**Background**

We build cooking and vacuum-cooling lines for food plants, about ten a year. Today people hoist wet basket stacks into and out of the tanks. We need a rail-guided robot line: twelve lidded vacuum tanks in two rows of six, two handover stations, and one robot that moves the stacks between them.

**Goals**

- Carry 300 kg, including baskets and whatever holds them. A stack is three baskets, each 1,180 x 640 x 200 mm.
- Travel at 1 m/s, lift at 0.25 m/s and reach sideways at 0.4 m/s.
- Tanks withstand full vacuum and admit steam, but never hold pressure.
- The robot stops for a person in its way. A failed drive or supply must not drop the load.
- Water draining from a carried stack must not fall on the floor.

**Constraints**

- Floor drains fix the tank centres: 3,600 mm apart along each row, 2,140 mm to one side of the aisle's reference line and 2,990 mm to the other. The handover points lie 2,260 and 3,070 mm from that line, one at each end.
- Stacks arrive on our standard guided vehicles, 950 x 350 x 230 mm, whose deck lifts by 180 mm.
- The line fits a hall 32 m long, with 3,600 mm of clear height.
- At least 750 mm of walkway stays free between the travelling robot and the tank fronts on either side.
- The dry line weighs no more than 22 t, so that the slab can stay as it is.
- The floor is hosed down daily: no trailing cables and no exposed live conductors along the aisle.
- The tanks have 400 V mains. The air is wet and steamy.
- This is a middle-priced line. Cost counts, but uptime and cleaning count as much.

---

**What the brief asks of the robot**

The farthest point is 3,070 mm out, so I design for 3,100 mm each way. I estimate 110 kg of gripper and 90 kg for each pair of slide sections. Then (300 + 110) x 3.1 m plus 90 x (0.775 + 1.55 + 2.325 + 3.1) m, times 9.81, gives about 19 kN m of tipping moment. The loaded robot weighs about 2,140 kg, or 21 kN.

**Reaching far from a narrow aisle**

1. *A portal on floor rails.* An overhead bridge covering both rows would be over 7 m long, with runways behind the tanks where the hoses leave. A portal between the rows needs only the aisle.

2. *Four telescopic sections a side.* Each is 1,320 mm long and moves 775 mm, so 4 x 775 = 3,100 mm. Closed, they leave 839 mm to the nearest button on a tank front. Three sections with the same overlap would be about 1,580 mm long and leave about 710 mm, under the 750 required.

3. *A 530 mm gauge with hold-down rollers.* Standing by weight alone takes a gauge of 2 x 19 / 21 = 1.8 m, which cuts the walkway to about 530 mm. With the narrow gauge, the far rail sees 19 / 0.53 - 10.5 = 25 kN of uplift, about 13 kN a post. Four rollers under the rail share it at each post, about 3.2 kN each against a static rating of 18 kN. The near wheels carry about 23 kN each. That is too much for polyurethane tyres of this size, so the wheels are solid 420 stainless, 200 mm in diameter.

**Four drives and what they have in hand**

4. *Travel.* A 2.2 kW motor at 15:1 turns 200 mm wheels at 95 rpm: 1.0 m/s. Its 205 N m gives 2,000 N, or 0.9 m/s². The two driven wheels carry about half the weight, so full force needs a friction of 0.19. Wet stainless may not give that, so acceleration is set lower, and a code strip reports the true position despite slip.

5. *Lift.* About 1,015 kg rises, or 9.95 kN. The 800 N m gearmotor on sprockets of 69 mm pitch radius gives 11.6 kN, of which I count on 11.4. At 1,430 rpm and 42:1 the speed is 246 mm/s; the inverter runs slightly above 50 Hz to reach 250. The brake holds 40 x 42 / 0.069 = 24 kN. Duplex chains run on both sides, and each carriage has a 15 kN spring-applied catch.

6. *Reach.* 85 N m on a 40 mm pinion radius gives 2,100 N at the first section. 3,000 rpm at 45:1 could move it at 0.28 m/s; it needs 0.1 m/s for 0.4 m/s at the gripper. Accelerating the gripper at 0.5 m/s² takes about 1,160 N there, because the outer stages move up to four times as far. The rest is for friction. Two gears take turns on one rack, and leaf chains pass the stroke on. At full stroke four rollers per stage stay engaged, and the worst carries 17 kN if all four share the load, or 20 kN if only the end two bear, against 37 kN static.

7. *Lids.* Each is estimated to need 1,250 N m of its gearmotor's 1,500.

**Holding a wet stack**

8. Eight bent hooks in 316 stainless enter windows in a welded carrier. Their toes turn up behind its sides, so the load itself keeps them shut; a clamp would depend on its actuator. Two self-locking actuators slide the latch beams by 70 mm on 20 mm rods.

9. At a station the carrier bridges two pipe hoops whose tops are 386 mm high. The vehicle passes between them at 230 mm and raises its deck to 410 mm, lifting the carrier 24 mm clear.

10. A folded tray, 1,320 x 1,050 mm, lies under the centred stack and has a drain cock.

**Flat tanks under full vacuum**

11. Rectangular tanks suit rectangular baskets, but flat walls bend. With a factor of 1.5 against yield, unribbed floor and walls need about 18 mm plate: 0.38 x 0.1 x 1,080² / 18² = 137 MPa in the floor. After saving ribs and bands that adds roughly 3.4 t over twelve tanks and breaks the 22 t limit. I use 6 mm plate with ribs 260 mm apart: 0.1 x 260² / 12 / 6 = 94 MPa. The lid's ribs are up to 290 mm apart, which makes 117 MPa, against 210 / 1.5 = 140 MPa allowed. Two tubular bands stiffen the walls, with plates in their mitres to carry the corner moment.

12. The lid lands on the liner's edge, so vacuum cannot crush the seal. There are no lid clamps. Relief valves open at 5 mbar, and steam flows only with the vacuum breaker open.

**Power without a trailing cable**

13. A line cable sunk in the floor feeds a contactless 6 kW pick-up. Hanging loops serve the carriages, and a spring reel serves the gripper. The travel and lift motors' power and encoder cables have separate glands. Each tank has its own mains inlet and control box, and two hoses crossing to its lid.

**Making ten a year**

Nothing here repays a mould or casting pattern.

- Rails, posts, beams, bands: 304 bar and hollow section, sawn and drilled.
- Plates, liners, cabinets, carriers: 304 sheet, laser-cut and folded where needed. Many threads are cut after welding.
- Gripper rings, hooks, hoops: bent from tube, bar and pipe.
- Slide webs: S355, with 450 HB wear-steel tracks welded on, then milled true and nickel-plated.
- Rack and gears: 42CrMo4, toothed and hardened.
- Wheels, hinge housings, studs: turned. Shafts: sawn, keyed and ground.
- Latch bushes: turned acetal. Lid seals: cut silicone sponge.
- Bought: gearmotors, bearings, chains, rollers, buffers, levelling feet, condensers, pumps, valves, controls and vehicles.

**Assembly and service**

1. Dowel the rails together, fit the feet, level and anchor.
2. Weld the portal; fit guide strips, travel drive, wheels and lift drive.
3. Bring in the tray, idlers and carriages, then close the chains.
4. Run in the slide sections, hang the gripper, add cabinet and cables.
5. Roll the robot on from the track's end, then screw on the end stops.
6. Build the tanks, fit lids and drives, set the hoops.

Screws under the idler blocks tension the chains. With its bracket and gearmotor off, a lid lifts out complete with its shaft.

**Check against the brief**

- Twelve tanks, two stations: met; reach 3,100 mm against 3,070. Tank centres: met, 3,600 mm apart and 2,140 and 2,990 mm from the line.
- 300 kg: to be tested. Drives and rollers have the capacity by calculation, but the slide sections, the portal and the droop need a loaded trial at full reach. Play of the slide rollers alone lets the extended gripper sink about 7 mm, before any bending.
- Speeds 1, 0.25 and 0.4 m/s: met by the drive ratios, with the lift motor run at about 51 Hz.
- Full vacuum: to be tested, lid ribs and band corners included.
- No pressure: relief and interlock to be tested.
- Stopping for people: to be tested. The brake gives 10 x 15 / 0.1 = 1,500 N and stops the robot in about 0.7 m, inside the scanners' 5 m field, if friction reaches 0.14.
- No dropped load: brake and catches exceed the load; to be tested by cutting power.
- Drips: missed during the reach. The tray catches the water only while the stack is centred; between tank and tray, and at the hoops, drops can reach the floor. Stacks therefore drain over the tank first. Before release the robot needs a pan that stays under the raised stack during the reach and then leaves its way down free, and each station a drained floor pan that the vehicle can cross; the added weight means working out the tipping moment, lift and slide rollers again.
- Vehicle: met in height, with 24 mm of lift clear of the hoops. As drawn, its deck ends only 2 mm past one of the carrier's runners and lies 82 mm off centre lengthwise and up to 70 mm sideways, so its stopping points must be moved to centre the deck.
- Length: met, 28.7 m with the robot at its end stop. Height: met, about 3,265 mm with the chain idlers fully raised.
- Walkway: met, 839 mm.
- Mass: met, 19.6 t estimated.
- No trailing cable or live conductor: met along the track. The line cable's feed box stands on the floor beside the near rail, so its supply, not yet laid out, must also come through the floor.
- Wet air: missed at the robot cabinet, elsewhere to be tested. The structure is mostly stainless, but slides, rack and chains are nickel-plated, the large gearmotors are painted cast iron, and the robot cabinet's filter fan draws in hall air, with only a small heater against condensation. Before release the fan and its louvred outlet must give way to a closed heat exchanger, sized for the heat of the drives and braking resistor.
- Uptime and cleaning: not shown. The lives of slide rollers, chains and rack must be worked out from the stacks moved per day, a figure to ask of the buyer, and a hose-down trial must show whether slides and gripper come clean.
- Cost: not costed; bought units and shop hours must be priced before release.

Known weak spots: a full-speed buffer hit brings the studs of three feet near yield by estimate, so rails and studs must be checked after one. Each last rail therefore has a fourth foot, 220 mm from its end, where three at the regular pitch would leave 520 mm overhanging. Before release the studs' margin must be worked out at both ends of the track, as each first rail has only three feet to take such a hit. The seal's closing force needs a trial. A few cables still lack glands, and one take-up nut has little spanner room, so the parts around it must be moved or cut back. Hosed water must not reach live parts, so every cable entry has to be sealed before release. The changes still needed are not in the model yet: it has the cabinet's fan and louvred outlet, the off-centre vehicle stops and the cramped take-up nut, and lacks the robot's pan, the stations' floor pans and some of the cable seals.

design.py (build123d, millimetres) builds the pieces and their assembly, and ends with product, the parts list, where each made piece names the folder of its shop programs. Its other words: bodies: what moves as one, the first standing still; joins: how the copies of a body hold; joints: a tree, each at 0 in the pose drawn; stops: copies that meet at the end of a range; couples: gears, screws, belts and cables; cables: drawn only; order: each copy with the way it comes from, and how far; show: about six seconds of the product at work; stands: false if it is held, hung or bolted down; mounted: what a wall, door or bench holds; carries: the load of its use; yearly: how many are made in a year; spec: the ratings, loads, sizes and flows of such a product; drives: what moves each axis; tools: tool points with their payload. Part 1 of 6:

FILE: design.py
"""Rail-guided tank tending line: a portal robot on two rails serves twelve lidded vacuum tanks and two handover stations.

x runs along the track, y across it, and the origin lies on the floor under the robot.
"""
import functools
import math

from build123d import *


# Shop standards
PITCH = {5: 0.8, 6: 1, 8: 1.25, 10: 1.5, 12: 1.75, 14: 2, 16: 2, 18: 2.5, 20: 2.5, 24: 3}  # ISO 261, coarse
CLEAR = {5: 5.5, 6: 6.6, 8: 9, 10: 11, 12: 13.5, 14: 16, 16: 17.5}  # ISO 273
CAP_HEAD = {5: (8.5, 4), 6: (10, 5), 8: (13, 6), 10: (16, 8), 12: (18, 10), 14: (21, 12), 16: (24, 14)}  # ISO 4762: head, socket
HEXAGON = {10: (16, 6.4), 14: (21, 8.8)}  # ISO 4017: across flats, head
WASHER = {12: (13, 24, 2.5), 14: (15, 28, 2.5)}  # ISO 7089
SUNK_HEAD, SUNK = 2.24, 0.2  # ISO 10642: head in diameters, and how deep it lies
KEY = {25: (8, 7, 4, 3.3), 35: (10, 8, 5, 3.3), 40: (12, 8, 5, 3.3), 50: (14, 9, 5.5, 3.8)}  # DIN 6885: width, height, depth in shaft, in hub
FINE, SWITCH_PITCH = 1.5, 1  # pitch of roller studs and cable glands, and of proximity switches
SLIP, TIGHT, LEAD_IN = 0.04, 0.02, 0.5

SCREWS = {  # thread and length
    "End stop screw": (12, 100), "Cheek screw": (12, 40), "Travel gearbox screw": (12, 55), "Lift gearbox screw": (12, 40), "Flange bearing screw": (14, 35),
    "Pillow block screw": (14, 130), "Strip screw": (6, 25), "Thrust block screw": (10, 40), "Catch screw": (12, 110), "Keeper screw": (10, 60), "Comb plate screw": (12, 40),
    "Levelling screw": (12, 60), "Lift reader screw": (6, 16), "Track reader screw": (6, 16), "Rack screw": (6, 25), "Reach gearbox screw": (8, 25), "Carriage box screw": (6, 16),
    "Reel screw": (8, 20), "Gripper box screw": (6, 12), "Hanger screw": (12, 20), "Rod screw": (8, 16), "Tray screw": (5, 16), "Cabinet screw": (12, 25),
    "Drive screw": (5, 10), "DIN rail screw": (5, 8), "Junction box screw": (8, 16), "Pickup screw": (12, 30), "Scanner screw": (5, 12), "Skid screw": (8, 20),
    "Condenser screw": (8, 20), "Lid gearmotor screw": (12, 25), "Hinge bracket screw": (10, 25)}
COUNTERSUNK, HEXAGON_HEADED = ("End stop screw", "Cheek screw", "Strip screw", "Rack screw"), ("Pillow block screw", "Hinge bracket screw")
THREAD = {name: d for name, (d, _) in SCREWS.items()}
BUFFER_STUD, SIDE_ROLLER_STUD, GUIDE_STUD, ANCHOR_STUD, GEAR_STUD, DOOR_THREAD, GRUB, FLANGE_GRUB = 8, 12, 24, 8, 16, 6, 8, 10  # threads
DOWEL_HOLE, SPRING_PIN = 12.03, 6  # a dowel's slip fit, and ISO 8752
CLIP = {12: (11.5, 1.1), 20: (19, 1.3), 25: (23.9, 1.3)}  # DIN 471: the groove's diameter and width

# Track
GAUGE = 530
RAIL_W, RAIL_H, RAIL_TOP = 60, 55, 160
TRACK_START, TRACK_END = -4070, 24510
FOOT_PITCH, FOOT_FIRST, FOOT_D, FOOT_STUD, ANCHOR_CIRCLE = 870, 220, 120, 30, 90
FOOT_X = [*range(TRACK_START + FOOT_FIRST, TRACK_END, FOOT_PITCH), TRACK_END - FOOT_FIRST]  # one more foot holds the last rail's end
FOOT_TOP, FOOT_NUT, FOOT_HEXAGON = RAIL_TOP - RAIL_H + FOOT_STUD, (28, 52), 46  # the adjuster and lock nut in a foot's base level it by 4 either way
FOOT_STUD_PITCH = 2  # ISO 261, fine
FOOT_FLATS, FOOT_FLATS_Z = 20, (65, 108)  # the hold-down rollers pass beside a stud's two flats
RAILS, RAIL_PITCH, RAIL_GAP, JOINT_TO_FOOT = 9, 3 * FOOT_PITCH, 1, 70  # lengths between the first and the last; each grows into its own gap
RAIL_JOINTS = [TRACK_START + FOOT_FIRST - JOINT_TO_FOOT + (k + 1) * RAIL_PITCH for k in range(RAILS + 1)]
SPLICE_D, SPLICE_L = 25, 80  # a sliding dowel carries the wheel's load across a gap
SPLICE_HOLES = {1: SPLICE_D + 0.03, -1: SPLICE_D - TIGHT}  # it slides in a rail's start, and is pressed into the end of the one before
CODE_W, CODE_T, CODE_Z = 25, 1, 122  # code strips give the safety controller the true place and speed of travel and lift
READER, READER_GAP = (44, 60, 60), 7
STOP_L, STOP_H, STOP_SCREWS = 100, 80, (20, 55)  # end stops on the rails
CRASH_BUFFER, CRASH_STUD, CRASH_Z = (80, 120), 12, 45  # two take the 1000 J of the loaded robot at full speed
FEED_BOX, FEED_AT, LINE_Y, LINE_Z = (200, 160, 90), (1950, -560), 60, -15

# Portal
POST_X, POST_W, POST_D, POST_WALL = 800, 180, 120, 6
POST_IN, POST_OUT = POST_X - POST_W / 2, POST_X + POST_W / 2
POST_GAP, PORTAL_W = GAUGE - POST_D, GAUGE + POST_D
PORTAL_H, CAP_T, CAP_Z = 3200, 10, 430
POST_Z = CAP_Z + CAP_T
POST_L = PORTAL_H - CAP_T - POST_Z
BEAM_W, BEAM_H, BEAM_WALL, BEAM_Z, CROSS_BEAM_X = 120, 80, 4, 3115, 610
BASE_BEAM_W, BASE_BEAM_H, BASE_BEAM_Z = 60, 100, 320
BULKHEAD_T, BULKHEAD_LOW, BULKHEAD_TONGUE, BULKHEAD_W = 20, 120, 340, 890
CABLE_WAY = 22
VENT_D = 6  # vents of closed tubes

# Running gear
WHEEL_D, WHEEL_W, WHEEL_SHOULDER = 200, 66, 68
WHEEL_Z = RAIL_TOP + WHEEL_D / 2
WHEEL_BEARING = (60, 95, 18)  # 6012-2RS
BLOCK_L, BLOCK_W, BLOCK_H = 210, 80, 50
BLOCK_Z = CAP_Z - BLOCK_H / 2
CHEEK_T, CHEEK_SEAT, CHEEK_RELIEF, CHEEK_LUG, CHEEK_DROP, BEAD_ROOM = 20, 15, 80, 80, 195, 7
CHEEK_SCREW_X, CHEEK_DOWEL_X, DOWEL_D, CHEEK_DOWEL_L = 75, 40, 12, 110
GUARD_T, GUARD_Z, GUARD_EARS, GUARD_PLAY = 12, 170, 80, 0.5  # the cheeks back a guard's ears when it meets a buffer
RAIL_ROLLER_D, SIDE_ROLLER_W, SIDE_ROLLER_X, RAIL_PLAY = 40, 14, 82, 0.5
HOLD_DOWN, HOLD_DOWN_STUD, HOLD_DOWN_COLLAR, HOLD_DOWN_X = (35, 18), 16, 10, 20  # four rollers under the rail at each post hold the reach's moment
HOLD_DOWN_GAP = 0.2  # set by their eccentrics
AXLE_D = 40
HUB_L = BLOCK_W + 2 * CHEEK_SEAT
AXLE_L = GAUGE + HUB_L
AXLE_KEYS, DRIVE_KEY_L = (-GAUGE / 2, 0, GAUGE / 2), 70
TORQUE_POINTS, TORQUE_BUSH, TORQUE_WASHER = [(y, 135) for y in (-115, 115)], (26, 40, 10), (13, 37, 3)  # the travel gearbox rides on the axle, its torque arm in rubber
TORQUE_ARM, TORQUE_ARM_T = POST_W / 2 - TORQUE_BUSH[2], 15
MOTOR_WINDOW, OUTPUT_WHEEL = (310, 210), 30
MOTOR_D, MOTOR_L, BRAKE_L, ENCODER_L, TRAVEL_NECK = 196, 250, 80, 45, 150  # IEC 100L

# Lift
SHAFT_D, SHAFT_Z, SHAFT_L, SHAFT_GAP, SPROCKET_KEY_L = 50, 480, 834, 4, 56
SHAFT_KEYS = ((48, DRIVE_KEY_L), (POST_X - SHAFT_GAP / 2, SPROCKET_KEY_L))
CHAIN_PITCH, CHAIN_ROLLER, CHAIN_INSIDE, CHAIN_ROWS, CHAIN_W, CHAIN_H = 25.4, 15.88, 17.02, 31.88, 64, 21  # ISO 606 16B-2
SPROCKET_TEETH, SPROCKET_W, SPROCKET_HUB, CHAIN_LINKS = 17, 15.8, 64, 228
SPROCKET_R = CHAIN_PITCH / 2 / math.sin(math.pi / SPROCKET_TEETH)
CHAIN_SPAN = (CHAIN_LINKS - SPROCKET_TEETH) / 2 * CHAIN_PITCH
HEAD_AXLE_D, HEAD_AXLE_L = 35, 176
PILLOW_H, PILLOW_BOLTS, PILLOW_SPACING, UNIT_FOOT = 47.6, 127, 132, 18  # UCP207
FLANGE_SIDE, FLANGE_BOLTS = 143, 111  # UCF210
HEAD_BAR_W, HEAD_BAR_H = 45, 30
SADDLE_T, TAKE_UP_NUT = 15, 12.8  # a saddle lies on nuts that are locked to its two screws; a second nut on each clamps the pillow block
TAKE_UP_SLACK, TAKE_UP = 5, 25  # turned from below, the screws jack it down or up to tension the chain
STRIP_SHIM = 1  # nominal: shims set the guides' gauge
LIFT_CASE_L, LIFT_CASE_W, LIFT_OFFSET = 180, 190, 170  # parallel-shaft gearmotor
LIFT_BOLTS = [(y, z) for y in (-60, 60) for z in (50, -220)]
STRIP_W, STRIP_T, STRIP_Z, STRIP_L = 60, 15, 2010, 2100
STRIP_SCREWS, STRIP_SCREW_X = range(-1000, 1001, 250), 15  # from the strip's middle, beside the rollers' path
GUIDE_PAD = (56, 15)  # stands a guide roller out over the post's flat face
GUIDE_ROLLER_D, GUIDE_ROLLER_W, GUIDE_ROLLER_Z, GUIDE_PLAY = 62, 29, (150, -250), 0.25
GUIDE_ROLLER_Y = PORTAL_W / 2 + STRIP_SHIM + STRIP_T + GUIDE_ROLLER_D / 2 + GUIDE_PLAY
THRUST_ROLLER, THRUST_PLAY, THRUST_Z = (30, 14), 0.5, (65, -165)  # rollers on both edges of each strip take the chain's offset pull
THRUST_Y = PORTAL_W / 2 + STRIP_SHIM + STRIP_T + 1
THRUST_T, THRUST_H, THRUST_END, THRUST_FOOT, THRUST_SCREWS, THRUST_WINDOW = 20, 30, 14, (25, 86), 62, (64, 36)
CATCH_SIZE, CATCH_Y, CATCH_Z, CATCH_PLAY = (76, 120, 90), PORTAL_W / 2 + 4, -50, 1
CATCH_SCREWS = [(x, y) for x in (30, 62) for y in (-42, 42)]
LIFT_READER = (POST_GAP / 2 - CODE_T - READER_GAP - READER[0] / 2, 20)
ARM_L, ARM_H, ARM_T, ARM_SCREWS, KEEPER_T, KEEPER_PLAY = 170, 120, 20, 90, 12, 1
COMB_PLATE, COMB_SCREWS, LEVELLING, ARM_SLOT, ARM_LUG = (126, 90), 56, 7, 14.5, (50, 45)  # a screw draws each comb 7 up or down on its arm, to level the two carriages
COMB_TOOTH, COMB_FOOT, COMB_LINK = (9, 15), 10, 74
LIFT_BUFFER, LIFT_BUFFER_X, BRACKET_W, BRACKET_T = (40, 20), 688, 60, 15
LIFT_DOWN, LIFT_UP = 1000, 600
LIMIT_Y, LIMIT_Z, SWITCH_D, SWITCH_L, SWITCH_GAP, TAB_T = -178, (975, 3025), 18, 45, 3, 6  # the switches act 15 before the buffers

# Telescopic slides
SLIDE_Z, SLIDE_L, STROKE = 2250, 1320, 775
CARRIAGE_X, CARRIAGE_T = 700, 20
STRIP_OUT = POST_IN - CARRIAGE_X + STRIP_W / 2  # from the carriage's back to a strip's middle
THRUST_STUDS = [STRIP_OUT + side * ((STRIP_W + THRUST_ROLLER[0]) / 2 + THRUST_PLAY) for side in (-1, 1)]
CARRIAGE_APRON, CARRIAGE_CREST = (820, 290), (60, 225)  # width, and reach from the slide's centre line
WEB_T, WEB_GAP = 12, 28
HEIGHT = (380, 340, 300, 260, 220)  # the carriage, then the four sections
ROW_Z = (110, -90, 65, -45)  # roller rows of the carriage and the first three sections
ROW_Y = range(-600, 601, 150)
ROLLER_D, ROLLER_FLANGE, ROLLER_STUD, ROLLER_PLAY = 52, 62, 20, 0.25
TRACK_W, TRACK_H, TRACK_WALL = 24, 22, 16
TRACK_NOSE = (30, 0.8)  # a ramp of 1.5 degrees leads each roller on
PLUG_WELD, PLUG_WELDS = (60, 12), range(-560, 561, 140)  # slots through which a track's foot is welded
WINDOW_Z, WINDOW_Y, WINDOW_L, WINDOW_H = {1: 0, 2: 5}, range(-450, 451, 300), 220, 56
EAR_W, EAR_H, STOP_PIN_D, STOP_PIN_L = 40, 37, 16, 60
SHEAVE_D, SHEAVE_Y, STRAND, ANCHOR_Y = 50, 620, 9, 640  # timing chains run STRAND beyond a web's edge
SHEAVE_PIN, SHEAVE_H, PIN_SEAT = 12, 16, 24  # a chain sheave's pin is welded into a notch in the web
STAGE_STOP, STAGE_STOP_Y, STAGE_STOP_LANE, DOG_L = (40, 24, 20), 400, 15, 35  # blocks on a web meet the dogs of the next, whatever its chains do
REEL_AT, REEL_D, REEL_CORE, REEL_W, REEL_OUT, REEL_SCREWS, REEL_FOOT = (-220, -240), 152, 110, 28, 86, 180, 8  # the gripper's cable winds under the webs
STOP_PIN = (STROKE - SLIDE_L / 2 + EAR_W + STOP_PIN_D / 2, HEIGHT[1] / 2 + EAR_H - STOP_PIN_D / 2)
MODULE, PINION_TEETH, GEAR_TEETH, GEAR_W, BACKLASH, MESH_ANGLE = 4, 20, 50, 20, 0.2, 16.4
RACK_W, RACK_H, RACK_SCREWS, RACK_SCREW_Z = 24, 30, range(-600, 601, 300), 10
RACK_LINE = -HEIGHT[1] / 2 + RACK_H - MODULE
MESH = MODULE * (PINION_TEETH + GEAR_TEETH) / 2
GEAR_Y, GEAR_Z = MESH * math.cos(math.radians(MESH_ANGLE)), RACK_LINE + MODULE * GEAR_TEETH / 2
PINION_Z = GEAR_Z + MESH * math.sin(math.radians(MESH_ANGLE))
PINION_HUB_D, PINION_HUB_L = 48, 14
GEAR_BEARING, GEAR_SHOULDER, GEAR_LIFT = (20, 47, 14), 4, 4  # 6204-2RS
SERVO_SHAFT, SERVO_PILOT, SERVO_BOLTS, SERVO_FLANGE, SERVO_AXIS, SERVO_L = 25, 70, (112, 70), 12, 105, 250

# Gripper
MEMBER, MEMBER_WALL, MEMBER_Y, MEMBER_Z = 50, 4, 240, 2240
MEMBER_L = 2 * (CARRIAGE_X - CARRIAGE_T - 4 * (WEB_GAP + WEB_T))
HANGER_X, HANGER_D, HANGER_FLANGE_D, HANGER_FLANGE_T = 425, 38, 100, 15
BAR, BAR_WALL = 40, 3
RING_L, RING_W, RING_R, RING_Z, RING_DROP = 1280, 1060, 120, 1940, 150
HANGER_L = MEMBER_Z - MEMBER / 2 - HANGER_FLANGE_T - RING_Z - BAR / 2
SPINE_X, STUB_X = 210, 435
GUIDE_ROD_D, GUIDE_ROD_HOLE, BUSH_D, BUSH_BORE, BUSH_L, BUSH_FLANGE, COLLAR = 20, 20.5, 25, 20.3, 72, (32, 5), (40, 14)
LATCH_Y, LATCH_L, LATCH_STROKE = 415, 1080, 70
HOOK_X, HOOK_D, HOOK_TOP, HOOK_L = (-520, -24, 24, 520), 25, 40, 925
TOE_R, TOE_ANGLE, TOE_L = 35, 135, 15  # shut, a toe stands 17 up behind the carrier's side; open, it is 23 clear
LUG_W, LUG_T, LUG_PIN, CLEVIS = 20, 6, 30, 7
GRIPPER_BOX, GRIPPER_BOX_AT, BOX_STRAP, SWIVEL_D = (60, 100, 36), (-475, -50), (50, 6), 24

# Basket carrier: it stands in a tank or on the hoops, and hangs by six windows on the hooks
CARRIER_L, CARRIER_T, CARRIER_LOW, CARRIER_H, CARRIER_SEAT = 1200, 5, 20, 240, 190
CRADLE_Y, CRADLE_Z = LATCH_Y - TOE_R, RING_Z + HOOK_TOP - HOOK_L - math.sqrt((TOE_R - HOOK_D / 2) ** 2 - (CARRIER_T / 2) ** 2)
HOOK_WINDOW_H, HOOK_PLAY, UNHOOK = 100, 22, 32  # the hooks go in and out UNHOOK below the height at which they bear
RUNNER_X, RUNNER_L, RUNNER_H, RUNNER_T = 270, 1000, 50, 12
BASKET, BASKETS, BASKET_FOOT, BASKET_PLAY = (1180, 640, 200), 3, 10, 3
SERVED = 3  # the tank that holds it

# Drip tray
TRAY_L, TRAY_W, TRAY_H, TRAY_T, TRAY_Z = 1320, 1050, 55, 2, 585
BEARER_Y, BEARER_WALL, SKID_STRIP = 415, 5, (1280, 40, 6)
TRAY_SCREWS, TRAY_SEAL = (-610, -405, 0, 405, 610), (5.7, 10, 1)
TRAY_DRAIN, TRAY_DRAIN_D = (550, -345), 27
LOCATOR_X, LOCATOR_Y, LOCATOR_D, LOCATOR_H = 450, 265, 50, 25

# Cabinets: width from the door, depth, height, height at the door, width of the roof's slope, sheet
ROBOT_CABINET = (260, 650, 1050, 1010, 190, 1.5)
TANK_CABINET = (800, 1450, 1555, 1495, 220, 2)
FRAME_T, FRAME_W, GASKET_T, DOOR_T, DOOR_SCREW = 6, 30, 6, 2, 18
GASKET_SQUEEZE = 2
DOOR_FACE = GASKET_SQUEEZE - GASKET_T - DOOR_T
CABINET_Z, STAND_OFF, STAND_OFF_H, STAND_OFF_L = 310, 30, 40, 600
CABINET_BACK = -POST_OUT - STAND_OFF
MOUNT_Y, MOUNT_Z, PANEL = 265, (650, 1270), (580, 660, 8)
DRIVE_Y, DRIVE_Z, DRIVE = (-150, -50, 50, 150), 790, (90, 220, 180)  # lift, regulator, reach, travel
RESISTOR_Y, RESISTOR = 240, (60, 220, 60)
DIN_Z, DIN_L, DIN_W, DIN_H, DIN_SCREWS = (1020, 1180), 500, 35, 7.5, 470  # EN 60715
MODULES = {"Breaker": (0, -185, 54), "Contactor A": (0, -120, 45), "Contactor B": (0, -65, 45), "Supply": (0, 20, 80), "Terminals": (0, 115, 70), "Heater": (0, 190, 40),
           "PLC": (1, -150, 130), "Safety controller": (1, -35, 68), "Latch driver": (1, 50, 45), "Radio": (1, 120, 45), "Protector": (1, 190, 45)}  # rail, y, width
MODULE_H, MODULE_D = 90, 100
GLANDS = {"travel power": (130, 470), "travel encoder": (170, 470), "lift power": (-130, 470), "lift encoder": (-170, 470), "supply": (-95, 525), "track reader": (-130, 525),
          "near scanner": (-170, 525), "scanner": (130, 525), "far scanner": (170, 525)}
TRUNK_X, TRUNK_Y, GLAND_D = -955, (-50, -10), 20
JUNCTION, JUNCTION_Z, JUNCTION_SCREWS, TIE_T = (160, 160, 180), 2285, 190, 12
PICKUP, PICKUP_Z, PICKUP_BOLTS = (400, 260, 70), 20, ((-80, 140), (80, 140))
SCANNER, SCANNER_X, SCANNER_SCREWS, SHELF, SHELF_Z = 80, (-1080, 940), 50, (270, 120, 6), 150  # both look out past the wheel guards
SIDE_SCANNER_Y, SIDE_SHELF, SIDE_SHELF_Z = 345, (100, 90), 290  # one on each base beam watches where the slides reach out
FILTER, FILTER_Z = 125, (130, 900)  # filter fan and outlet in the cabinet's far wall
STOP_BUTTON = (560, 930)  # on the robot's door
BUTTON_HOLE = 22.3  # IEC 60947-5-1

# Tanks: x from the cabinet's door, y from the front
TANKS, TANK_PITCH, FAR_ROW, NEAR_ROW = 6, 3600, (40, 2390), (2310, -1540)
TANK_L, VESSEL_D, SKID_T, JACKET_T = 2250, 1200, 10, 2
CABINET_W, CABINET_D = TANK_CABINET[:2]
VESSEL_X, VESSEL_Y = 1530, VESSEL_D / 2
RIM_Z, RIM_T, SEAL_W, SEAL_T, SEAL_SQUEEZE = 1010, 10, 18, 15, 4
LINER_L, LINER_W, LINER_FLOOR, LINER_T, LINER_R = 1300, 1080, 208, 6, 10
RIB_X, RIB_H, LID_RIB_X = (-390, -130, 130, 390), 150, (-400, -110, 110, 400)  # ribs and bands carry a full vacuum
BAND_W, BAND_H, BAND_WALL, BAND_Z, BAND_CORNER = 50, 150, 6, (530, RIM_Z - 75), (68, 8)  # a plate in each mitre carries the moment round the corner
LID_L, LID_FRONT, LID_BACK, GABLE_T, HOOD_T = 1380, 15, 1295, 12, 2
LID_Z = RIM_Z + RIM_T + SEAL_T - SEAL_SQUEEZE  # the lid lands on the liner's edge
HOOD_EAVE, HOOD_RIDGE, RIDGE_Y = 72, 112, 700
HINGE_Y, HINGE_Z, HINGE_D, HINGE_FROM, HINGE_TO, HINGE_EYE = 1330, 1085, 50, 640, 2400, 90
HOUSING_D, HOUSING_NECK, HOUSING_L, HOUSING_RIM, HINGE_BUSH = 120, 80, 85, 20, (55, 63, 50)
HINGE_PAD, HINGE_BOLTS, HINGE_SET = (90, 265, 15), (40, 130, 220), 3  # the bracket's slots are set with the lid lying on the liner
HINGE_WAY = 100  # with its bracket and gearmotor off, the lid lifts out with its shaft
EDGE_W, EDGE_H, EDGE_FOOT, EDGE_FRONT, EDGE_GAP = 22, 32, 3, 1080, 5  # the lip round the lid is a safety edge
LID_GUIDES, LID_GUIDE_T = (230, 480, 730), 20
LID_OPEN = 100  # degrees: the lowered slides pass the open lid with 70 to spare
LID_DRIVE, LID_DRIVE_BOLTS, LID_DRIVE_FOOT, DRIVE_PLATE, HINGE_KEY_L = (210, 240, 140), (160, 280), 12, (230, 1250, 15), 125
LID_DRIVE_X = CABINET_W - TANK_CABINET[5] - DRIVE_PLATE[2]
HOSE_D, HOSE_LID, HOSE_CABINET, HOSE_OUT, PIPE_D = 40, ((1590, 1220), (1715, 1220)), ((510, 1290), (510, 1205)), 135, 34  # DN32 hose, DN25 pipe
TAIL_CRANK, TAIL_RUN, TAIL_R = 120, 38, 25  # under the hood the tails crank forward, to open inside the liner
TAIL_COLLAR, TAIL_COLLAR_Z = (80, 12), 82
SAFETY_VALVES, BREAKER_VALVE = (((1220, 995), 45), ((1570, 500), 105)), (1685, 350)
PORTS = WATER_PORT, STEAM_PORT, WASTE_PORT = (340, 180), (235, 330), (605, 150)
EXHAUST_PORT, EXHAUST_L = (700, 560), 130
BLIND_PORTS = ((760, 840), (675, 730), (520, 430), (420, 540), (110, 720), (745, 55))  # plugged
MAINS, MAINS_D, MAINS_L = (115, 55), 32, 14  # M32x1.5
OVERFLOW, DRAIN, DRAIN_D = (1570, 900), (620, 240), 60  # DN50; the drain's bore is flush with the floor
FASCIA, FASCIA_AT, FASCIA_R = (440, 1020, 5), (525, 835), 60
FASCIA_SCREWS, TAPPING = [(-190, z) for z in (-390, 390)], (6.3, 19, 5)  # thread, length, pilot
AERIAL = (150, -60)  # a flat aerial behind the fascia's label
ROOF_EAVE, DOOR_DROP, DOOR_SILL = 25, 8, 15  # the door stands on the skid while its screws are out
SCREEN, SCREEN_CUTOUT, SCREEN_UP = (210, 160), (192, 138), 205
BUTTONS, BUTTON_UP = (-95, -40, 5, 50, 95), 65
GAUGES, GAUGE_D, GAUGE_HOLE = [(205, z) for z in (905, 1035, 1165)], 110, 100
HANDLES, HANDLE_CUTOUT = ((375, 1190), (1075, 1190)), (50, 110)
CONDENSER_AT, CONDENSER_D, CONDENSER_H, CONDENSER_SHELL, DOME_D, CONDENSER_IN = (580, 1110), 273, 720, 430, 219, 260
VAPOUR_D, VAPOUR_OFFSET = 102, 225
SUCTION, GROMMET_D, LEAD_HOLE, LEAD_WAY, COIL_LEAD = (900, 965), 60, 140, 16, 40  # ways of the vacuum line, above the overflow, and of the lid's lead
LEAD_WAYS = ((HINGE_Y - LEAD_HOLE, HINGE_Z + LEAD_HOLE), (240, RIM_Z + RIM_T + EDGE_H / 2))  # to the lid's valve and to the safety edge
PROBE, PROBE_NECK, PROBE_L = (450, 300), 26, 110  # level and temperature
PUMP_AT, PUMP_BOLTS, CONTROLLER_AT, CONTROLLER_BOLTS, CONTROLLER_H = (380, 800), 260, (400, 200), 440, 600
VALVES_AT, VALVES_BOLTS, VALVES_H, EARTH_AT = (320, 1180), 280, 200, (160, 400)
DECK_T, DECK_REACH, CONDENSER_BOLTS, CONDENSER_FLANGE = 8, 180, 306, (330, 12)

# Handover stations
HOOP_SPAN, HOOP_H, HOOP_D, HOOP_WALL, HOOP_R, HOOP_SPACING = 1180, 335, 102, 5, 160, 800
HOOP_FOOT_D, HOOP_FOOT_T, HOOP_ANCHORS = 200, SKID_T, 160
STATIONS = ((-2180, -2260), (22400, 3070))
VEHICLES = ((-3460, -2295, 0), (24010, 3000, 180))
VEHICLE_L, VEHICLE_W, VEHICLE_H, VEHICLE_SILL, VEHICLE_NOSE, VEHICLE_WHEEL = 910, 350, 230, 40, (165, 60), 150
VEHICLE_DECK, VEHICLE_DECK_X = (720, 326, 10), -82

X, Y, Z = Vector(1, 0, 0), Vector(0, 1, 0), Vector(0, 0, 1)
BASE = (Align.CENTER, Align.CENTER, Align.MIN)
CUT = Mode.SUBTRACT


# ---------------------------------------------------------------- features

def at(origin, way=Z):
    """A place whose z points along way; where way is level, its y points up."""
    way = Vector(way)
    return Location(Plane(origin, X if abs(way.Z) > 0.5 else Z.cross(way), way))


def both(size):
    return -size, size


def grid(width, height, x=0, y=0):
    return [(x + u, y + v) for u in both(width / 2) for v in both(height / 2)]


def mirrored(half):
    """A whole outline from its right half."""
    return [*half, *[(-x, y) for x, y in reversed(half)]]


def block(x, y, z, mode=Mode.ADD):
    with Locations((min(x), min(y), min(z))):
        Box(*(abs(b - a) for a, b in (x, y, z)), align=Align.MIN, mode=mode)


def rod(d, start, way, length, mode=Mode.ADD):
    with Locations(at(start, way)):
        Cylinder(d / 2, length, align=BASE, mode=mode)


def disc(d, z0, z1, mode=Mode.ADD):
    rod(d, (0, 0, z0), Z, z1 - z0, mode)


def blind_thread(d, start, way, depth, pitch=None):
    """A tapped hole, with its core drilled two pitches deeper."""
    pitch = pitch or PITCH[d]
    rod(d, start, way, depth, CUT)
    rod(round(d - pitch, 1), start, way, depth + 2 * pitch, CUT)


def countersunk(d, start):
    with Locations(start):
        CounterSinkHole(CLEAR[d] / 2, SUNK_HEAD * d / 2 + SUNK, counter_sink_angle=90)


def outline(points):
    area = sum(a[0] * b[1] - b[0] * a[1] for a, b in zip(points, [*points[1:], points[0]]))
    Polygon(*(points if area > 0 else points[::-1]), align=None)


def holes(d, points):
    with Locations(*points):
        Circle(d / 2, mode=CUT)


def windows(width, height, radius, points):
    with Locations(*points):
        RectangleRounded(width, height, radius, mode=CUT)


def tube_section(width, height, wall, plane=Plane.XY):
    with BuildSketch(plane) as section:
        RectangleRounded(width, height, 2 * wall)
        RectangleRounded(width - 2 * wall, height - 2 * wall, wall, mode=CUT)
    return section.sketch


def polygon_section(points, plane=Plane.XY):
    with BuildSketch(plane) as section:
        outline(points)
    return section.sketch


def turned_section(profile):
    """Half a section about z, from (diameter, z) corners."""
    return polygon_section([(d / 2, z) for d, z in profile], Plane.XZ)


def hexagon(across, z):
    with BuildSketch(Plane.XY.offset(z)) as section:
        RegularPolygon(across / 2, 6, major_radius=False)
    return section.sketch


def folded_section(line, sheet, plane, radius=None):
    """Sheet that lies to the left of a line, bent at each of its corners."""
    line, radius = [Vector(p) for p in line], radius or sheet
    left = [Z.cross(b - a).normalized() for a, b in zip(line, line[1:])]
    other = [p + (m + n) * (sheet / (1 + m.dot(n))) for p, m, n in zip(line, [left[0], *left], [*left, left[-1]])]
    with BuildSketch(plane) as section:
        outline([(p.X, p.Y) for p in line + other[::-1]])
        for p, q, m, n in zip(line[1:], other[1:], left, left[1:]):
            outer, inner = (p, q) if m.cross(n).Z > 0 else (q, p)
            fillet(section.vertices().sort_by_distance(inner)[0], radius)
            fillet(section.vertices().sort_by_distance(outer)[0], radius + sheet)
    return section.sketch


def key_seat(shaft, z):
    """The floor of a keyway on the +x side of a shaft along z."""
    return Plane((shaft / 2 - KEY[shaft][2], 0, z), Z, X)


def keyway_section(shaft, z, length):
    with BuildSketch(key_seat(shaft, z)) as section:
        SlotOverall(length, KEY[shaft][0])
    return section.sketch


def hub_keyway(shaft, z0, z1):
    block((0, shaft / 2 + KEY[shaft][3]), both(KEY[shaft][0] / 2), (z0, z1), CUT)


def shaft_profile(d, z0, z1):
    return [(0, z0), (d - 2 * LEAD_IN, z0), (d - SLIP, z0 + 2 * LEAD_IN), (d - SLIP, z1 - 2 * LEAD_IN), (d - 2 * LEAD_IN, z1), (0, z1)]


def polar(radius, degrees):
    return radius * math.cos(math.radians(degrees)), radius * math.sin(math.radians(degrees))


def gear_section(teeth):
    """Involute teeth of 20 degrees, one of them on +x."""
    pitch, pressure = MODULE * teeth / 2, math.radians(20)
    base, root, tip = pitch * math.cos(pressure), pitch - 1.25 * MODULE, pitch + MODULE

    def half(r):
        roll = math.acos(min(base / r, 1))
        return math.degrees((math.pi * MODULE / 2 - BACKLASH) / (2 * pitch) + math.tan(pressure) - pressure - math.tan(roll) + roll)

    radii = [max(base, root) + (tip - max(base, root)) * (k / 5) ** 1.5 for k in range(6)]
    with BuildSketch() as section:
        with BuildLine():
            for middle in (360 * k / teeth for k in range(teeth)):
                for side in (-1, 1):
                    Spline(*[polar(r, middle + side * half(r)) for r in radii])
                    if root < base:
                        Line(polar(root, middle + side * half(root)), polar(base, middle + side * half(base)))
                ThreePointArc(*[polar(tip, middle + k * half(tip)) for k in (-1, 0, 1)])
                ThreePointArc(polar(root, middle + half(root)), polar(root, middle + 180 / teeth), polar(root, middle + 360 / teeth - half(root)))
        make_face()
        fillet(section.vertices().filter_by(lambda corner: Vector(corner).length < root + 0.01), MODULE * (0.5 if root < base else 0.3))  # as the hob leaves the roots
    return section.sketch


def pipe_run(d, corners, radius, bore=0):
    """A round run with bends, for bought fittings."""
    with BuildPart() as run:
        with BuildLine() as path:
            FilletPolyline(*corners, radius=radius)
        with BuildSketch(Plane(corners[0], z_dir=Vector(corners[1]) - Vector(corners[0]))):
            Circle(d / 2)
            if bore:
                Circle(bore / 2, mode=CUT)
        sweep(path=path.wire())
    return run.part


def lugs(size, x=0, y=0):
    """The two screws of a bought box, above and below it."""
    return [(x, y + v) for v in both(size[1] / 2 + 12)]


# ---------------------------------------------------------------- standard parts

@functools.cache
def make_cap_screw(d, length):
    with BuildPart() as screw:
        disc(d, -length, 0)
        disc(CAP_HEAD[d][0], 0, d)
        extrude(hexagon(CAP_HEAD[d][1], d), -0.55 * d, mode=CUT)
    return screw.part


def make_sunk_screw(d, length):
    with BuildPart() as screw:
        revolve(turned_section([(0, -length), (d, -length), (d, (1 - SUNK_HEAD) * d / 2), (SUNK_HEAD * d, 0), (0, 0)]))
        extrude(hexagon(round(2 * d / 3), 0), -0.44 * d, mode=CUT)
    return screw.part


def make_hexagon_screw(d, length):
    with BuildPart() as screw:
        disc(d, -length, 0)
        extrude(hexagon(HEXAGON[d][0], 0), HEXAGON[d][1])
    return screw.part


def make_tapping_screw():
    d, length, _ = TAPPING
    with BuildPart() as screw:
        revolve(turned_section([(0, -length), (1.3, -length), (d, 5 - length), (d, 0), (12, 0), (12, 3), (8, 5.2), (0, 5.2)]))
        extrude(hexagon(4, 5.2), -2.8, mode=CUT)
    return screw.part


def make_nut(d, across, height):
    with BuildPart() as nut:
        extrude(hexagon(across, 0), height)
        disc(d, 0, height, CUT)
    return nut.part


def make_ring(bore, outside, height):
    with BuildPart() as ring:
        disc(outside, 0, height)
        disc(bore, 0, height, CUT)
    return ring.part


def make_headed_sleeve(bore, outside, length, head, height=2):
    with BuildPart() as sleeve:
        revolve(turned_section([(bore, -length), (outside, -length), (outside, 0), (head, 0), (head, height), (bore, height)]))
    return sleeve.part


def make_door_screw():
    """DIN 923: its shoulder seats on the frame and sets the gasket's squeeze."""
    with BuildPart() as screw:
        disc(DOOR_THREAD, DOOR_FACE - 9, 0)
        disc(8, DOOR_FACE, 0)
        disc(13, 0, 3.1)
        block(both(0.8), both(7), (1.5, 3.1), CUT)
    return screw.part


def make_earth_stud():
    with BuildPart() as bolt:
        disc(25, 0, 5)
        disc(8, 0, 20)
        extrude(hexagon(13, 7), 8)
    return bolt.part


def clip_groove(shaft, z):
    groove, width = CLIP[shaft]
    return turned_section([(groove, z), (shaft + 2, z), (shaft + 2, z + width), (groove, z + width)])


def make_circlip(shaft):
    groove, width = CLIP[shaft]
    with BuildPart() as clip:
        with BuildSketch():
            with Locations((0.5, 0)):
                Circle(groove / 2 + 2.1)
            Circle(groove / 2, mode=CUT)
            Rectangle(groove, 3.6, align=(Align.MAX, Align.CENTER), mode=CUT)
        extrude(amount=width - 0.1)
    return clip.part


def make_dowel(d, length):
    with BuildPart() as dowel:
        disc(d, 0, length)
        chamfer(dowel.edges().filter_by(GeomType.CIRCLE), 1.2)
    return dowel.part


def make_key(shaft, length):
    with BuildPart() as key:
        with BuildSketch():
            SlotOverall(length, KEY[shaft][0])
        extrude(amount=KEY[shaft][1])
    return key.part


def make_inner_ring(bore, outside, width):
    rim = bore + 0.3 * (outside - bore)
    with BuildPart() as ring:
        revolve(turned_section([(bore, 0), (rim, 0), (rim, 4), (rim - 3, 4), (rim - 3, width - 4), (rim, width - 4), (rim, width), (bore, width)]))
    return ring.part


def make_outer_ring(bore, outside, width):
    """With its balls, which run in the inner ring's groove, and both seals, which lie a little deep."""
    rim, land = bore + 0.3 * (outside - bore) + 0.1, outside - 0.25 * (outside - bore)
    half = [(rim - 3, 4.05), (rim, 4.05), (rim, 0.5), (land, 0.5), (land, 0), (outside, 0)]
    with BuildPart() as ring:
        revolve(turned_section([*half, *[(d, width - z) for d, z in reversed(half)]]))
    return ring.part


def make_stud_roller(d, width, stud, stud_length, collar=1):
    with BuildPart() as roller:
        disc(stud, -stud_length, 0)
        disc(2 * stud - 4, 0, collar)
        disc(d, collar, collar + width)
        extrude(hexagon(8, collar + width), -6, mode=CUT)
    return roller.part


def make_buffer(d, height, stud):
    with BuildPart() as buffer:
        revolve(turned_section([(0, -1.5 * stud), (stud, -1.5 * stud), (stud, 0), (d, 0), (d, height - 3), (d - 6, height), (0, height)]))
    return buffer.part


def make_proximity_switch():
    with BuildPart() as switch:
        disc(SWITCH_D, -SWITCH_L, 0)
    return switch.part


def make_gland():
    with BuildPart() as gland:
        disc(GLAND_D, -9, 0)
        extrude(hexagon(24, 0), 16)
        disc(21, 16, 22)
        disc(12.2, -9, 22, CUT)
    return gland.part


# ---------------------------------------------------------------- track

RAIL_SPANS = list(zip([TRACK_START, *RAIL_JOINTS], [*[x - RAIL_GAP for x in RAIL_JOINTS], TRACK_END]))


def rail(start, end):
    """An end of the track takes a stop, and any other end a dowel."""
    with BuildPart() as bar:
        block((0, end - start), both(RAIL_W / 2), (0, RAIL_H))
        for x in [foot - start for foot in FOOT_X if start < foot < end]:
            blind_thread(FOOT_STUD, (x, 0, 0), Z, FOOT_STUD + 2 * FOOT_STUD_PITCH, FOOT_STUD_PITCH)
        for x, inward in ((start, 1), (end, -1)):
            if x in (TRACK_START, TRACK_END):
                for screw in STOP_SCREWS:
                    blind_thread(THREAD["End stop screw"], (x - start + inward * screw, 0, RAIL_H), -Z, 28)
            else:
                rod(SPLICE_HOLES[inward], (x - start, 0, RAIL_H / 2), inward * X, SPLICE_L / 2 + 1, CUT)
    return bar.part


def make_first_rail():
    return rail(*RAIL_SPANS[0])


def make_rail():
    return rail(*RAIL_SPANS[1])


def make_last_rail():
    return rail(*RAIL_SPANS[-1])


def make_code_strip(length):
    with BuildPart() as strip:
        Box(length, CODE_W, CODE_T, align=BASE)
    return strip.part


def make_end_stop():
    with BuildPart() as stop:
        block((0, STOP_L), both(RAIL_W / 2), (0, STOP_H))
        for x in STOP_SCREWS:
            countersunk(THREAD["End stop screw"], (x, 0, STOP_H))
        blind_thread(CRASH_STUD, (STOP_L, 0, CRASH_Z), -X, 2 * CRASH_STUD)
    return stop.part


def make_rail_foot():
    """Its two anchors lie beside the rail, where a drill reaches them. The stud is locked with its flats along the track, so that its whole diameter meets a buffer's push."""
    low, high = FOOT_NUT
    with BuildPart() as foot:
        revolve(turned_section([(0, 0), (FOOT_D, 0), (FOOT_D, 10), (66, 10), (FOOT_HEXAGON + 8, low), (FOOT_STUD, low), (FOOT_STUD, FOOT_TOP), (0, FOOT_TOP)]))
        extrude(hexagon(FOOT_HEXAGON, low), high - low)
        for y in both(FOOT_FLATS / 2):
            block(both(FOOT_STUD / 2), (y, 2 * y), FOOT_FLATS_Z, CUT)
        with PolarLocations(ANCHOR_CIRCLE / 2, 2, 90):
            Hole(CLEAR[12] / 2)
    return foot.part


# ---------------------------------------------------------------- portal

def post(hand):
    """The guide strip lies on the +x edge of the face toward hand * y."""
    with BuildPart() as tube:
        extrude(tube_section(POST_W, POST_D, POST_WALL), POST_L)
        for z in STRIP_SCREWS:
            rod(THREAD["Strip screw"], ((POST_W - STRIP_W) / 2 - STRIP_SCREW_X, hand * POST_D / 2, STRIP_Z - POST_Z + z), -hand * Y, POST_WALL, CUT)
    return tube.part


def make_left_post():
    return post(-1)


def make_right_post():
    return post(1)


def make_post_cap():
    with BuildPart() as cap:
        with BuildSketch():
            RectangleRounded(POST_W, POST_D, 2 * POST_WALL)
        extrude(amount=CAP_T)
    return cap.part


def vented_tube(width, height, wall, length):
    with BuildPart() as tube:
        extrude(tube_section(width, height, wall), length / 2, both=True)
        rod(VENT_D, (0, -height / 2, 0), Y, wall, CUT)
    return tube.part


def make_top_beam():
    return vented_tube(BEAM_W, BEAM_H, BEAM_WALL, 2 * POST_IN)


def make_cross_beam():
    return vented_tube(BEAM_W, BEAM_H, BEAM_WALL, POST_GAP)


def make_base_beam():
    return vented_tube(BASE_BEAM_W, BASE_BEAM_H, BEAM_WALL, 2 * (POST_X - GUARD_T) - BLOCK_L)


def make_foot_block():
    with BuildPart() as foot:
        Box(BLOCK_L, BLOCK_W, BLOCK_H)
        for side in (-1, 1):
            rod(DOWEL_D - TIGHT, (side * CHEEK_DOWEL_X, -BLOCK_W / 2, 0), Y, BLOCK_W, CUT)
            for x in both(CHEEK_SCREW_X):
                blind_thread(THREAD["Cheek screw"], (x, side * BLOCK_W / 2, 0), -side * Y, 28)
    return foot.part


def make_wheel_guard():
    half = BLOCK_W / 2
    with BuildPart() as guard:
        extrude(polygon_section(mirrored([(half + CHEEK_T, 0), (half + CHEEK_T, GUARD_EARS), (half, GUARD_EARS + CHEEK_T), (half, CAP_Z - GUARD_Z)])), GUARD_T)
    return guard.part


def make_end_bulkhead():
    """Ties two posts against the reach's moment, and carries a lift bearing, the tray and, on the left, the travel gearmotor's torque arm; y is the height."""
    with BuildPart() as bulkhead:
        with BuildSketch():
            outline(mirrored([(BULKHEAD_TONGUE / 2, BULKHEAD_LOW), (BULKHEAD_TONGUE / 2, CAP_Z - 15), (POST_GAP / 2 - 5, POST_Z + 5), (PORTAL_W / 2, POST_Z + 5),
                              (BULKHEAD_W / 2, TRAY_Z - BAR - 10), (BULKHEAD_W / 2, TRAY_Z)]))
            windows(*MOTOR_WINDOW, 40, [(0, WHEEL_Z)])
            holes(CABLE_WAY, GLANDS.values())
            holes(SHAFT_D + 20, [(0, SHAFT_Z)])
            holes(THREAD["Flange bearing screw"], grid(FLANGE_BOLTS, FLANGE_BOLTS, 0, SHAFT_Z))
            holes(TORQUE_BUSH[0], [(y, WHEEL_Z + z) for y, z in TORQUE_POINTS])
        extrude(amount=BULKHEAD_T)
    return bulkhead.part


TRACK_READER = ((RAIL_W + READER[0] - GAUGE) / 2 + CODE_T + READER_GAP, CODE_Z)


def make_middle_bulkhead():
    half = (GAUGE - BASE_BEAM_W) / 2
    with BuildPart() as bulkhead:
        with BuildSketch():
            outline(mirrored([(PICKUP[1] / 2, PICKUP_Z + PICKUP[2] + 20), (half, BASE_BEAM_Z - 40), (half, BASE_BEAM_Z + 40), (LIFT_CASE_W / 2 + 10, SHAFT_Z - 60),
                              (LIFT_CASE_W / 2 + 10, SHAFT_Z + 85)]))
            with Locations((TRACK_READER[0], BASE_BEAM_Z)):  # the leg of the track's reader
                Rectangle(READER[0], BASE_BEAM_Z - CODE_Z + READER[1], align=(Align.CENTER, Align.MAX))
            holes(THREAD["Track reader screw"], lugs(READER, *TRACK_READER))
            holes(SHAFT_D + 30, [(0, SHAFT_Z)])
            holes(CLEAR[12], [(y, SHAFT_Z + z) for y, z in LIFT_BOLTS])
            holes(THREAD["Pickup screw"], PICKUP_BOLTS)
        extrude(amount=BULKHEAD_T)
    return bulkhead.part


def make_tray_bearer():
    with BuildPart() as bearer:
        extrude(tube_section(BAR, BAR, BEARER_WALL), POST_IN - BULKHEAD_T, both=True)
        for z in TRAY_SCREWS:
            rod(THREAD["Tray screw"], (0, BAR / 2, z), -Y, BEARER_WALL, CUT)
    return bearer.part


def make_head_bar():
    with BuildPart() as bar:
        Box(HEAD_BAR_W, POST_GAP, HEAD_BAR_H, align=BASE)
        with GridLocations(0, PILLOW_BOLTS, 1, 2):
            Hole(THREAD["Pillow block screw"] / 2)
    return bar.part


def make_stand_off():
    with BuildPart() as bar:
        Box(STAND_OFF_L, STAND_OFF_H, STAND_OFF, align=BASE)
        with GridLocations(2 * MOUNT_Y, 0, 2, 1):
            Hole(THREAD["Cabinet screw"] / 2)
    return bar.part


def make_post_tie():
    with BuildPart() as tie:
        Box(POST_GAP + 160, JUNCTION[1], TIE_T, align=BASE)
        with GridLocations(JUNCTION_SCREWS, 0, 2, 1):
            Hole(THREAD["Junction box screw"] / 2)
    return tie.part


def make_buffer_bracket():
    with BuildPart() as bracket:
        Box(2 * (POST_IN - LIFT_BUFFER_X), BRACKET_W, BRACKET_T, align=BASE)
        Hole(BUFFER_STUD / 2)
    return bracket.part

def make_switch_tab():
    with BuildPart() as tab:
        Box(POST_GAP + 2 * LIMIT_Y, 2 * SWITCH_D + 4, TAB_T, align=BASE)
        Hole(SWITCH_D / 2)
    return tab.part


def make_scanner_shelf():
    with BuildPart() as shelf:
        block((0, SHELF[0]), both(SHELF[1] / 2), (0, SHELF[2]))
        with Locations(*[(SCANNER_X[1] - POST_IN, y) for y in both(SCANNER_SCREWS / 2)]):
            Hole(CLEAR[5] / 2)
    return shelf.part


def make_side_shelf():
    """The origin is over the scanner's middle, and +x points away from the base beam."""
    root = (GAUGE + BASE_BEAM_W) / 2 - SIDE_SCANNER_Y
    with BuildPart() as shelf:
        block((root, root + SIDE_SHELF[1]), both(SIDE_SHELF[0] / 2), (0, SHELF[2]))
        with GridLocations(0, SCANNER_SCREWS, 1, 2):
            Hole(CLEAR[5] / 2)
    return shelf.part


# ---------------------------------------------------------------- running gear

HOLD_DOWNS = [(x, RAIL_TOP - RAIL_H - HOLD_DOWN_GAP - HOLD_DOWN[0] / 2 - WHEEL_Z) for x in both(HOLD_DOWN_X)]
SIDE_ROLLER_Z = (RAIL_W + RAIL_ROLLER_D - BLOCK_W) / 2 + RAIL_PLAY


def cheek(relief_depth):
    """The origin is on the wheel's axis, in the face toward the wheel."""
    half = BLOCK_L / 2 - GUARD_PLAY
    with BuildPart() as plate:
        extrude(polygon_section(mirrored([(CHEEK_LUG / 2, -CHEEK_DROP), (CHEEK_LUG / 2 + 15, -WHEEL_D / 2), (half, -WHEEL_D / 2), (half, CAP_Z - WHEEL_Z - BEAD_ROOM)])), CHEEK_T)
        revolve(turned_section([(0, 0), (WHEEL_BEARING[1] + 2 * LEAD_IN, 0), (WHEEL_BEARING[1], LEAD_IN), (WHEEL_BEARING[1], CHEEK_SEAT), (0, CHEEK_SEAT)]), mode=CUT)
        disc(CHEEK_RELIEF, 0, relief_depth, CUT)
        for hole in HOLD_DOWNS:
            rod(HOLD_DOWN_STUD, hole, Z, CHEEK_T, CUT)
        for side in (-1, 1):
            countersunk(THREAD["Cheek screw"], (side * CHEEK_SCREW_X, BLOCK_Z - WHEEL_Z, CHEEK_T))
            rod(DOWEL_HOLE, (side * CHEEK_DOWEL_X, BLOCK_Z - WHEEL_Z, 0), Z, CHEEK_T, CUT)
            blind_thread(SIDE_ROLLER_STUD, (side * SIDE_ROLLER_X, -WHEEL_D / 2, SIDE_ROLLER_Z), Y, 24)
    return plate.part


def make_inner_cheek():
    return cheek(CHEEK_T)


def make_outer_cheek():
    return cheek(CHEEK_SEAT + 1)


JOURNAL = WHEEL_BEARING[0] + TIGHT
WHEEL_HALF = [(AXLE_D, HUB_L / 2 - 1), (AXLE_D + 2, HUB_L / 2), (JOURNAL - 2, HUB_L / 2), (JOURNAL, HUB_L / 2 - 1), (JOURNAL, HUB_L / 2 - WHEEL_BEARING[2]),
              (WHEEL_SHOULDER, HUB_L / 2 - WHEEL_BEARING[2]), (WHEEL_SHOULDER, WHEEL_W / 2), (WHEEL_D - 4, WHEEL_W / 2), (WHEEL_D, WHEEL_W / 2 - 2)]
WHEEL_PROFILE = [*WHEEL_HALF, *[(d, -z) for d, z in reversed(WHEEL_HALF)]]


def make_wheel():
    with BuildPart() as wheel:
        revolve(turned_section(WHEEL_PROFILE))
        hub_keyway(AXLE_D, *both(HUB_L / 2))
    return wheel.part


def make_drive_axle():
    with BuildPart() as axle:
        revolve(turned_section(shaft_profile(AXLE_D, *both(AXLE_L / 2))))
        for z in AXLE_KEYS:
            extrude(keyway_section(AXLE_D, z, DRIVE_KEY_L), AXLE_D, mode=CUT)
    return axle.part


def make_travel_gearbox():
    """x points to the motor and y lies along the axle."""
    (y, z), ear = TORQUE_POINTS[1], TORQUE_BUSH[1] / 2
    with BuildPart() as case:
        block((-85, TORQUE_ARM), both(75), both(95))
        fillet(case.edges().filter_by(Axis.Y).group_by(Axis.X)[0], 50)
        extrude(polygon_section(mirrored([(75, 0), (y + ear, z - ear), (y + ear, z + ear), (y - ear, z + ear), (50, 95)]), Plane.YZ.offset(TORQUE_ARM)), -TORQUE_ARM_T)
        rod(180, (TORQUE_ARM, 0, 0), X, TRAVEL_NECK - TORQUE_ARM)
        output_room(AXLE_D, 0, 150, Y)
        for point in TORQUE_POINTS:
            rod(THREAD["Travel gearbox screw"], (TORQUE_ARM, *point), -X, TORQUE_ARM_T, CUT)
    return case.part


def make_hollow_shaft(bore, length):
    with BuildPart() as sleeve:
        disc(bore + 20, *both(length / 2))
        disc(3 * bore, *both(OUTPUT_WHEEL / 2))
        disc(bore, *both(length / 2), CUT)
        hub_keyway(bore, *both(length / 2))
    return sleeve.part


def output_room(bore, z, length, way=Z):
    """Where a gearbox holds its hollow shaft and the last wheel on it."""
    for d, span in ((bore + 20.1, length), (3 * bore + 2, OUTPUT_WHEEL + 0.1)):
        rod(d, way * (z - span / 2), way, span, CUT)


@functools.cache
def make_motor():
    with BuildPart() as motor:
        with BuildSketch():
            Circle(0.44 * MOTOR_D)
            with PolarLocations(0.45 * MOTOR_D, 24):
                Rectangle(0.1 * MOTOR_D, 4)
        extrude(amount=MOTOR_L)
        block((0.4 * MOTOR_D, 140), both(50), (70, 175))  # terminal box
    return motor.part


def make_brake():
    with BuildPart() as brake:
        revolve(turned_section([(0, 0), (MOTOR_D - 4, 0), (MOTOR_D - 4, BRAKE_L - 15), (MOTOR_D - 34, BRAKE_L), (0, BRAKE_L)]))
    return brake.part


def make_encoder():
    with BuildPart() as encoder:
        disc(58, 0, ENCODER_L)
    return encoder.part


# ---------------------------------------------------------------- lift

def make_lift_gearbox():
    with BuildPart() as case:
        with BuildSketch():
            with Locations((0, -LIFT_OFFSET / 2)):
                RectangleRounded(LIFT_CASE_W, LIFT_CASE_W + LIFT_OFFSET, 45)
        extrude(amount=LIFT_CASE_L / 2, both=True)
        output_room(SHAFT_D, 0, LIFT_CASE_L)
        for x, y in LIFT_BOLTS:
            rod(THREAD["Lift gearbox screw"], (x, y, -LIFT_CASE_L / 2), Z, 24, CUT)
    return case.part


def make_lift_shaft():
    with BuildPart() as shaft:
        revolve(turned_section(shaft_profile(SHAFT_D, 0, SHAFT_L)))
        for z, length in SHAFT_KEYS:
            extrude(keyway_section(SHAFT_D, z, length), SHAFT_D, mode=CUT)
    return shaft.part


HEAD_AXLE_PROFILE = shaft_profile(HEAD_AXLE_D, *both(HEAD_AXLE_L / 2))


def make_head_axle():
    with BuildPart() as axle:
        revolve(turned_section(HEAD_AXLE_PROFILE))
        extrude(keyway_section(HEAD_AXLE_D, 0, SPROCKET_KEY_L), HEAD_AXLE_D, mode=CUT)
    return axle.part


def make_flange_unit():
    with BuildPart() as housing:
        with BuildSketch():
            RectangleRounded(FLANGE_SIDE, FLANGE_SIDE, 16)
            holes(CLEAR[14], grid(FLANGE_BOLTS, FLANGE_BOLTS))
        extrude(amount=UNIT_FOOT)
        revolve(turned_section([(0, UNIT_FOOT), (111, UNIT_FOOT), (103, 40), (0, 40)]))
        disc(62.6, 0, 40, CUT)
    return housing.part


def make_pillow_block():
    with BuildPart() as housing:
        block(both(83.5), (-PILLOW_H, UNIT_FOOT - PILLOW_H), both(24))
        block(both(42), (-PILLOW_H, 0), both(13))
        disc(90, *both(14))
        disc(46.2, *both(24), CUT)
        for side in (-1, 1):
            rod(58, (0, 0, side * 10), side * Z, 7, CUT)
        with BuildSketch(Plane.XZ.offset(PILLOW_H)), GridLocations(PILLOW_BOLTS, 0, 2, 1):
            SlotOverall(21, 17)
        extrude(amount=-UNIT_FOOT, mode=CUT)
    return housing.part


def make_insert_ring(bore, rim, length, grub):
    """The inner ring of a housed bearing."""
    with BuildPart() as ring:
        disc(rim, 0, length)
        disc(bore, 0, length, CUT)
        rod(grub, (0, 0, length - grub + 1), Y, rim, CUT)  # one of its two grub screws
    return ring.part


def make_set_screw(length, d=GRUB):
    with BuildPart() as screw:
        revolve(turned_section([(0, -length), (d - 3, -length), (d, 1.5 - length), (d, 0), (0, 0)]))
        extrude(hexagon(d / 2, 0), -3, mode=CUT)
    return screw.part


def make_sprocket(bore):
    """A tooth gap lies on -x, opposite the keyway."""
    with BuildPart() as sprocket:
        with BuildSketch(*[Plane.XY.offset(z - SPROCKET_W / 2) for z in both(CHAIN_ROWS / 2)]):
            Circle(SPROCKET_R + 5.5)
            with PolarLocations(SPROCKET_R, SPROCKET_TEETH, 180):
                Circle(CHAIN_ROLLER / 2 + 0.15, mode=CUT)
                Polygon((-3.6, -7.2), (8, -13), (8, 13), (-3.6, 7.2), align=None, mode=CUT)
        extrude(amount=SPROCKET_W)
        disc(bore + 32, *both(SPROCKET_HUB / 2))
        disc(bore, *both(SPROCKET_HUB / 2), CUT)
        hub_keyway(bore, *both(SPROCKET_HUB / 2))
        rod(GRUB, (0, 0, 0), -X, bore, CUT)
    return sprocket.part
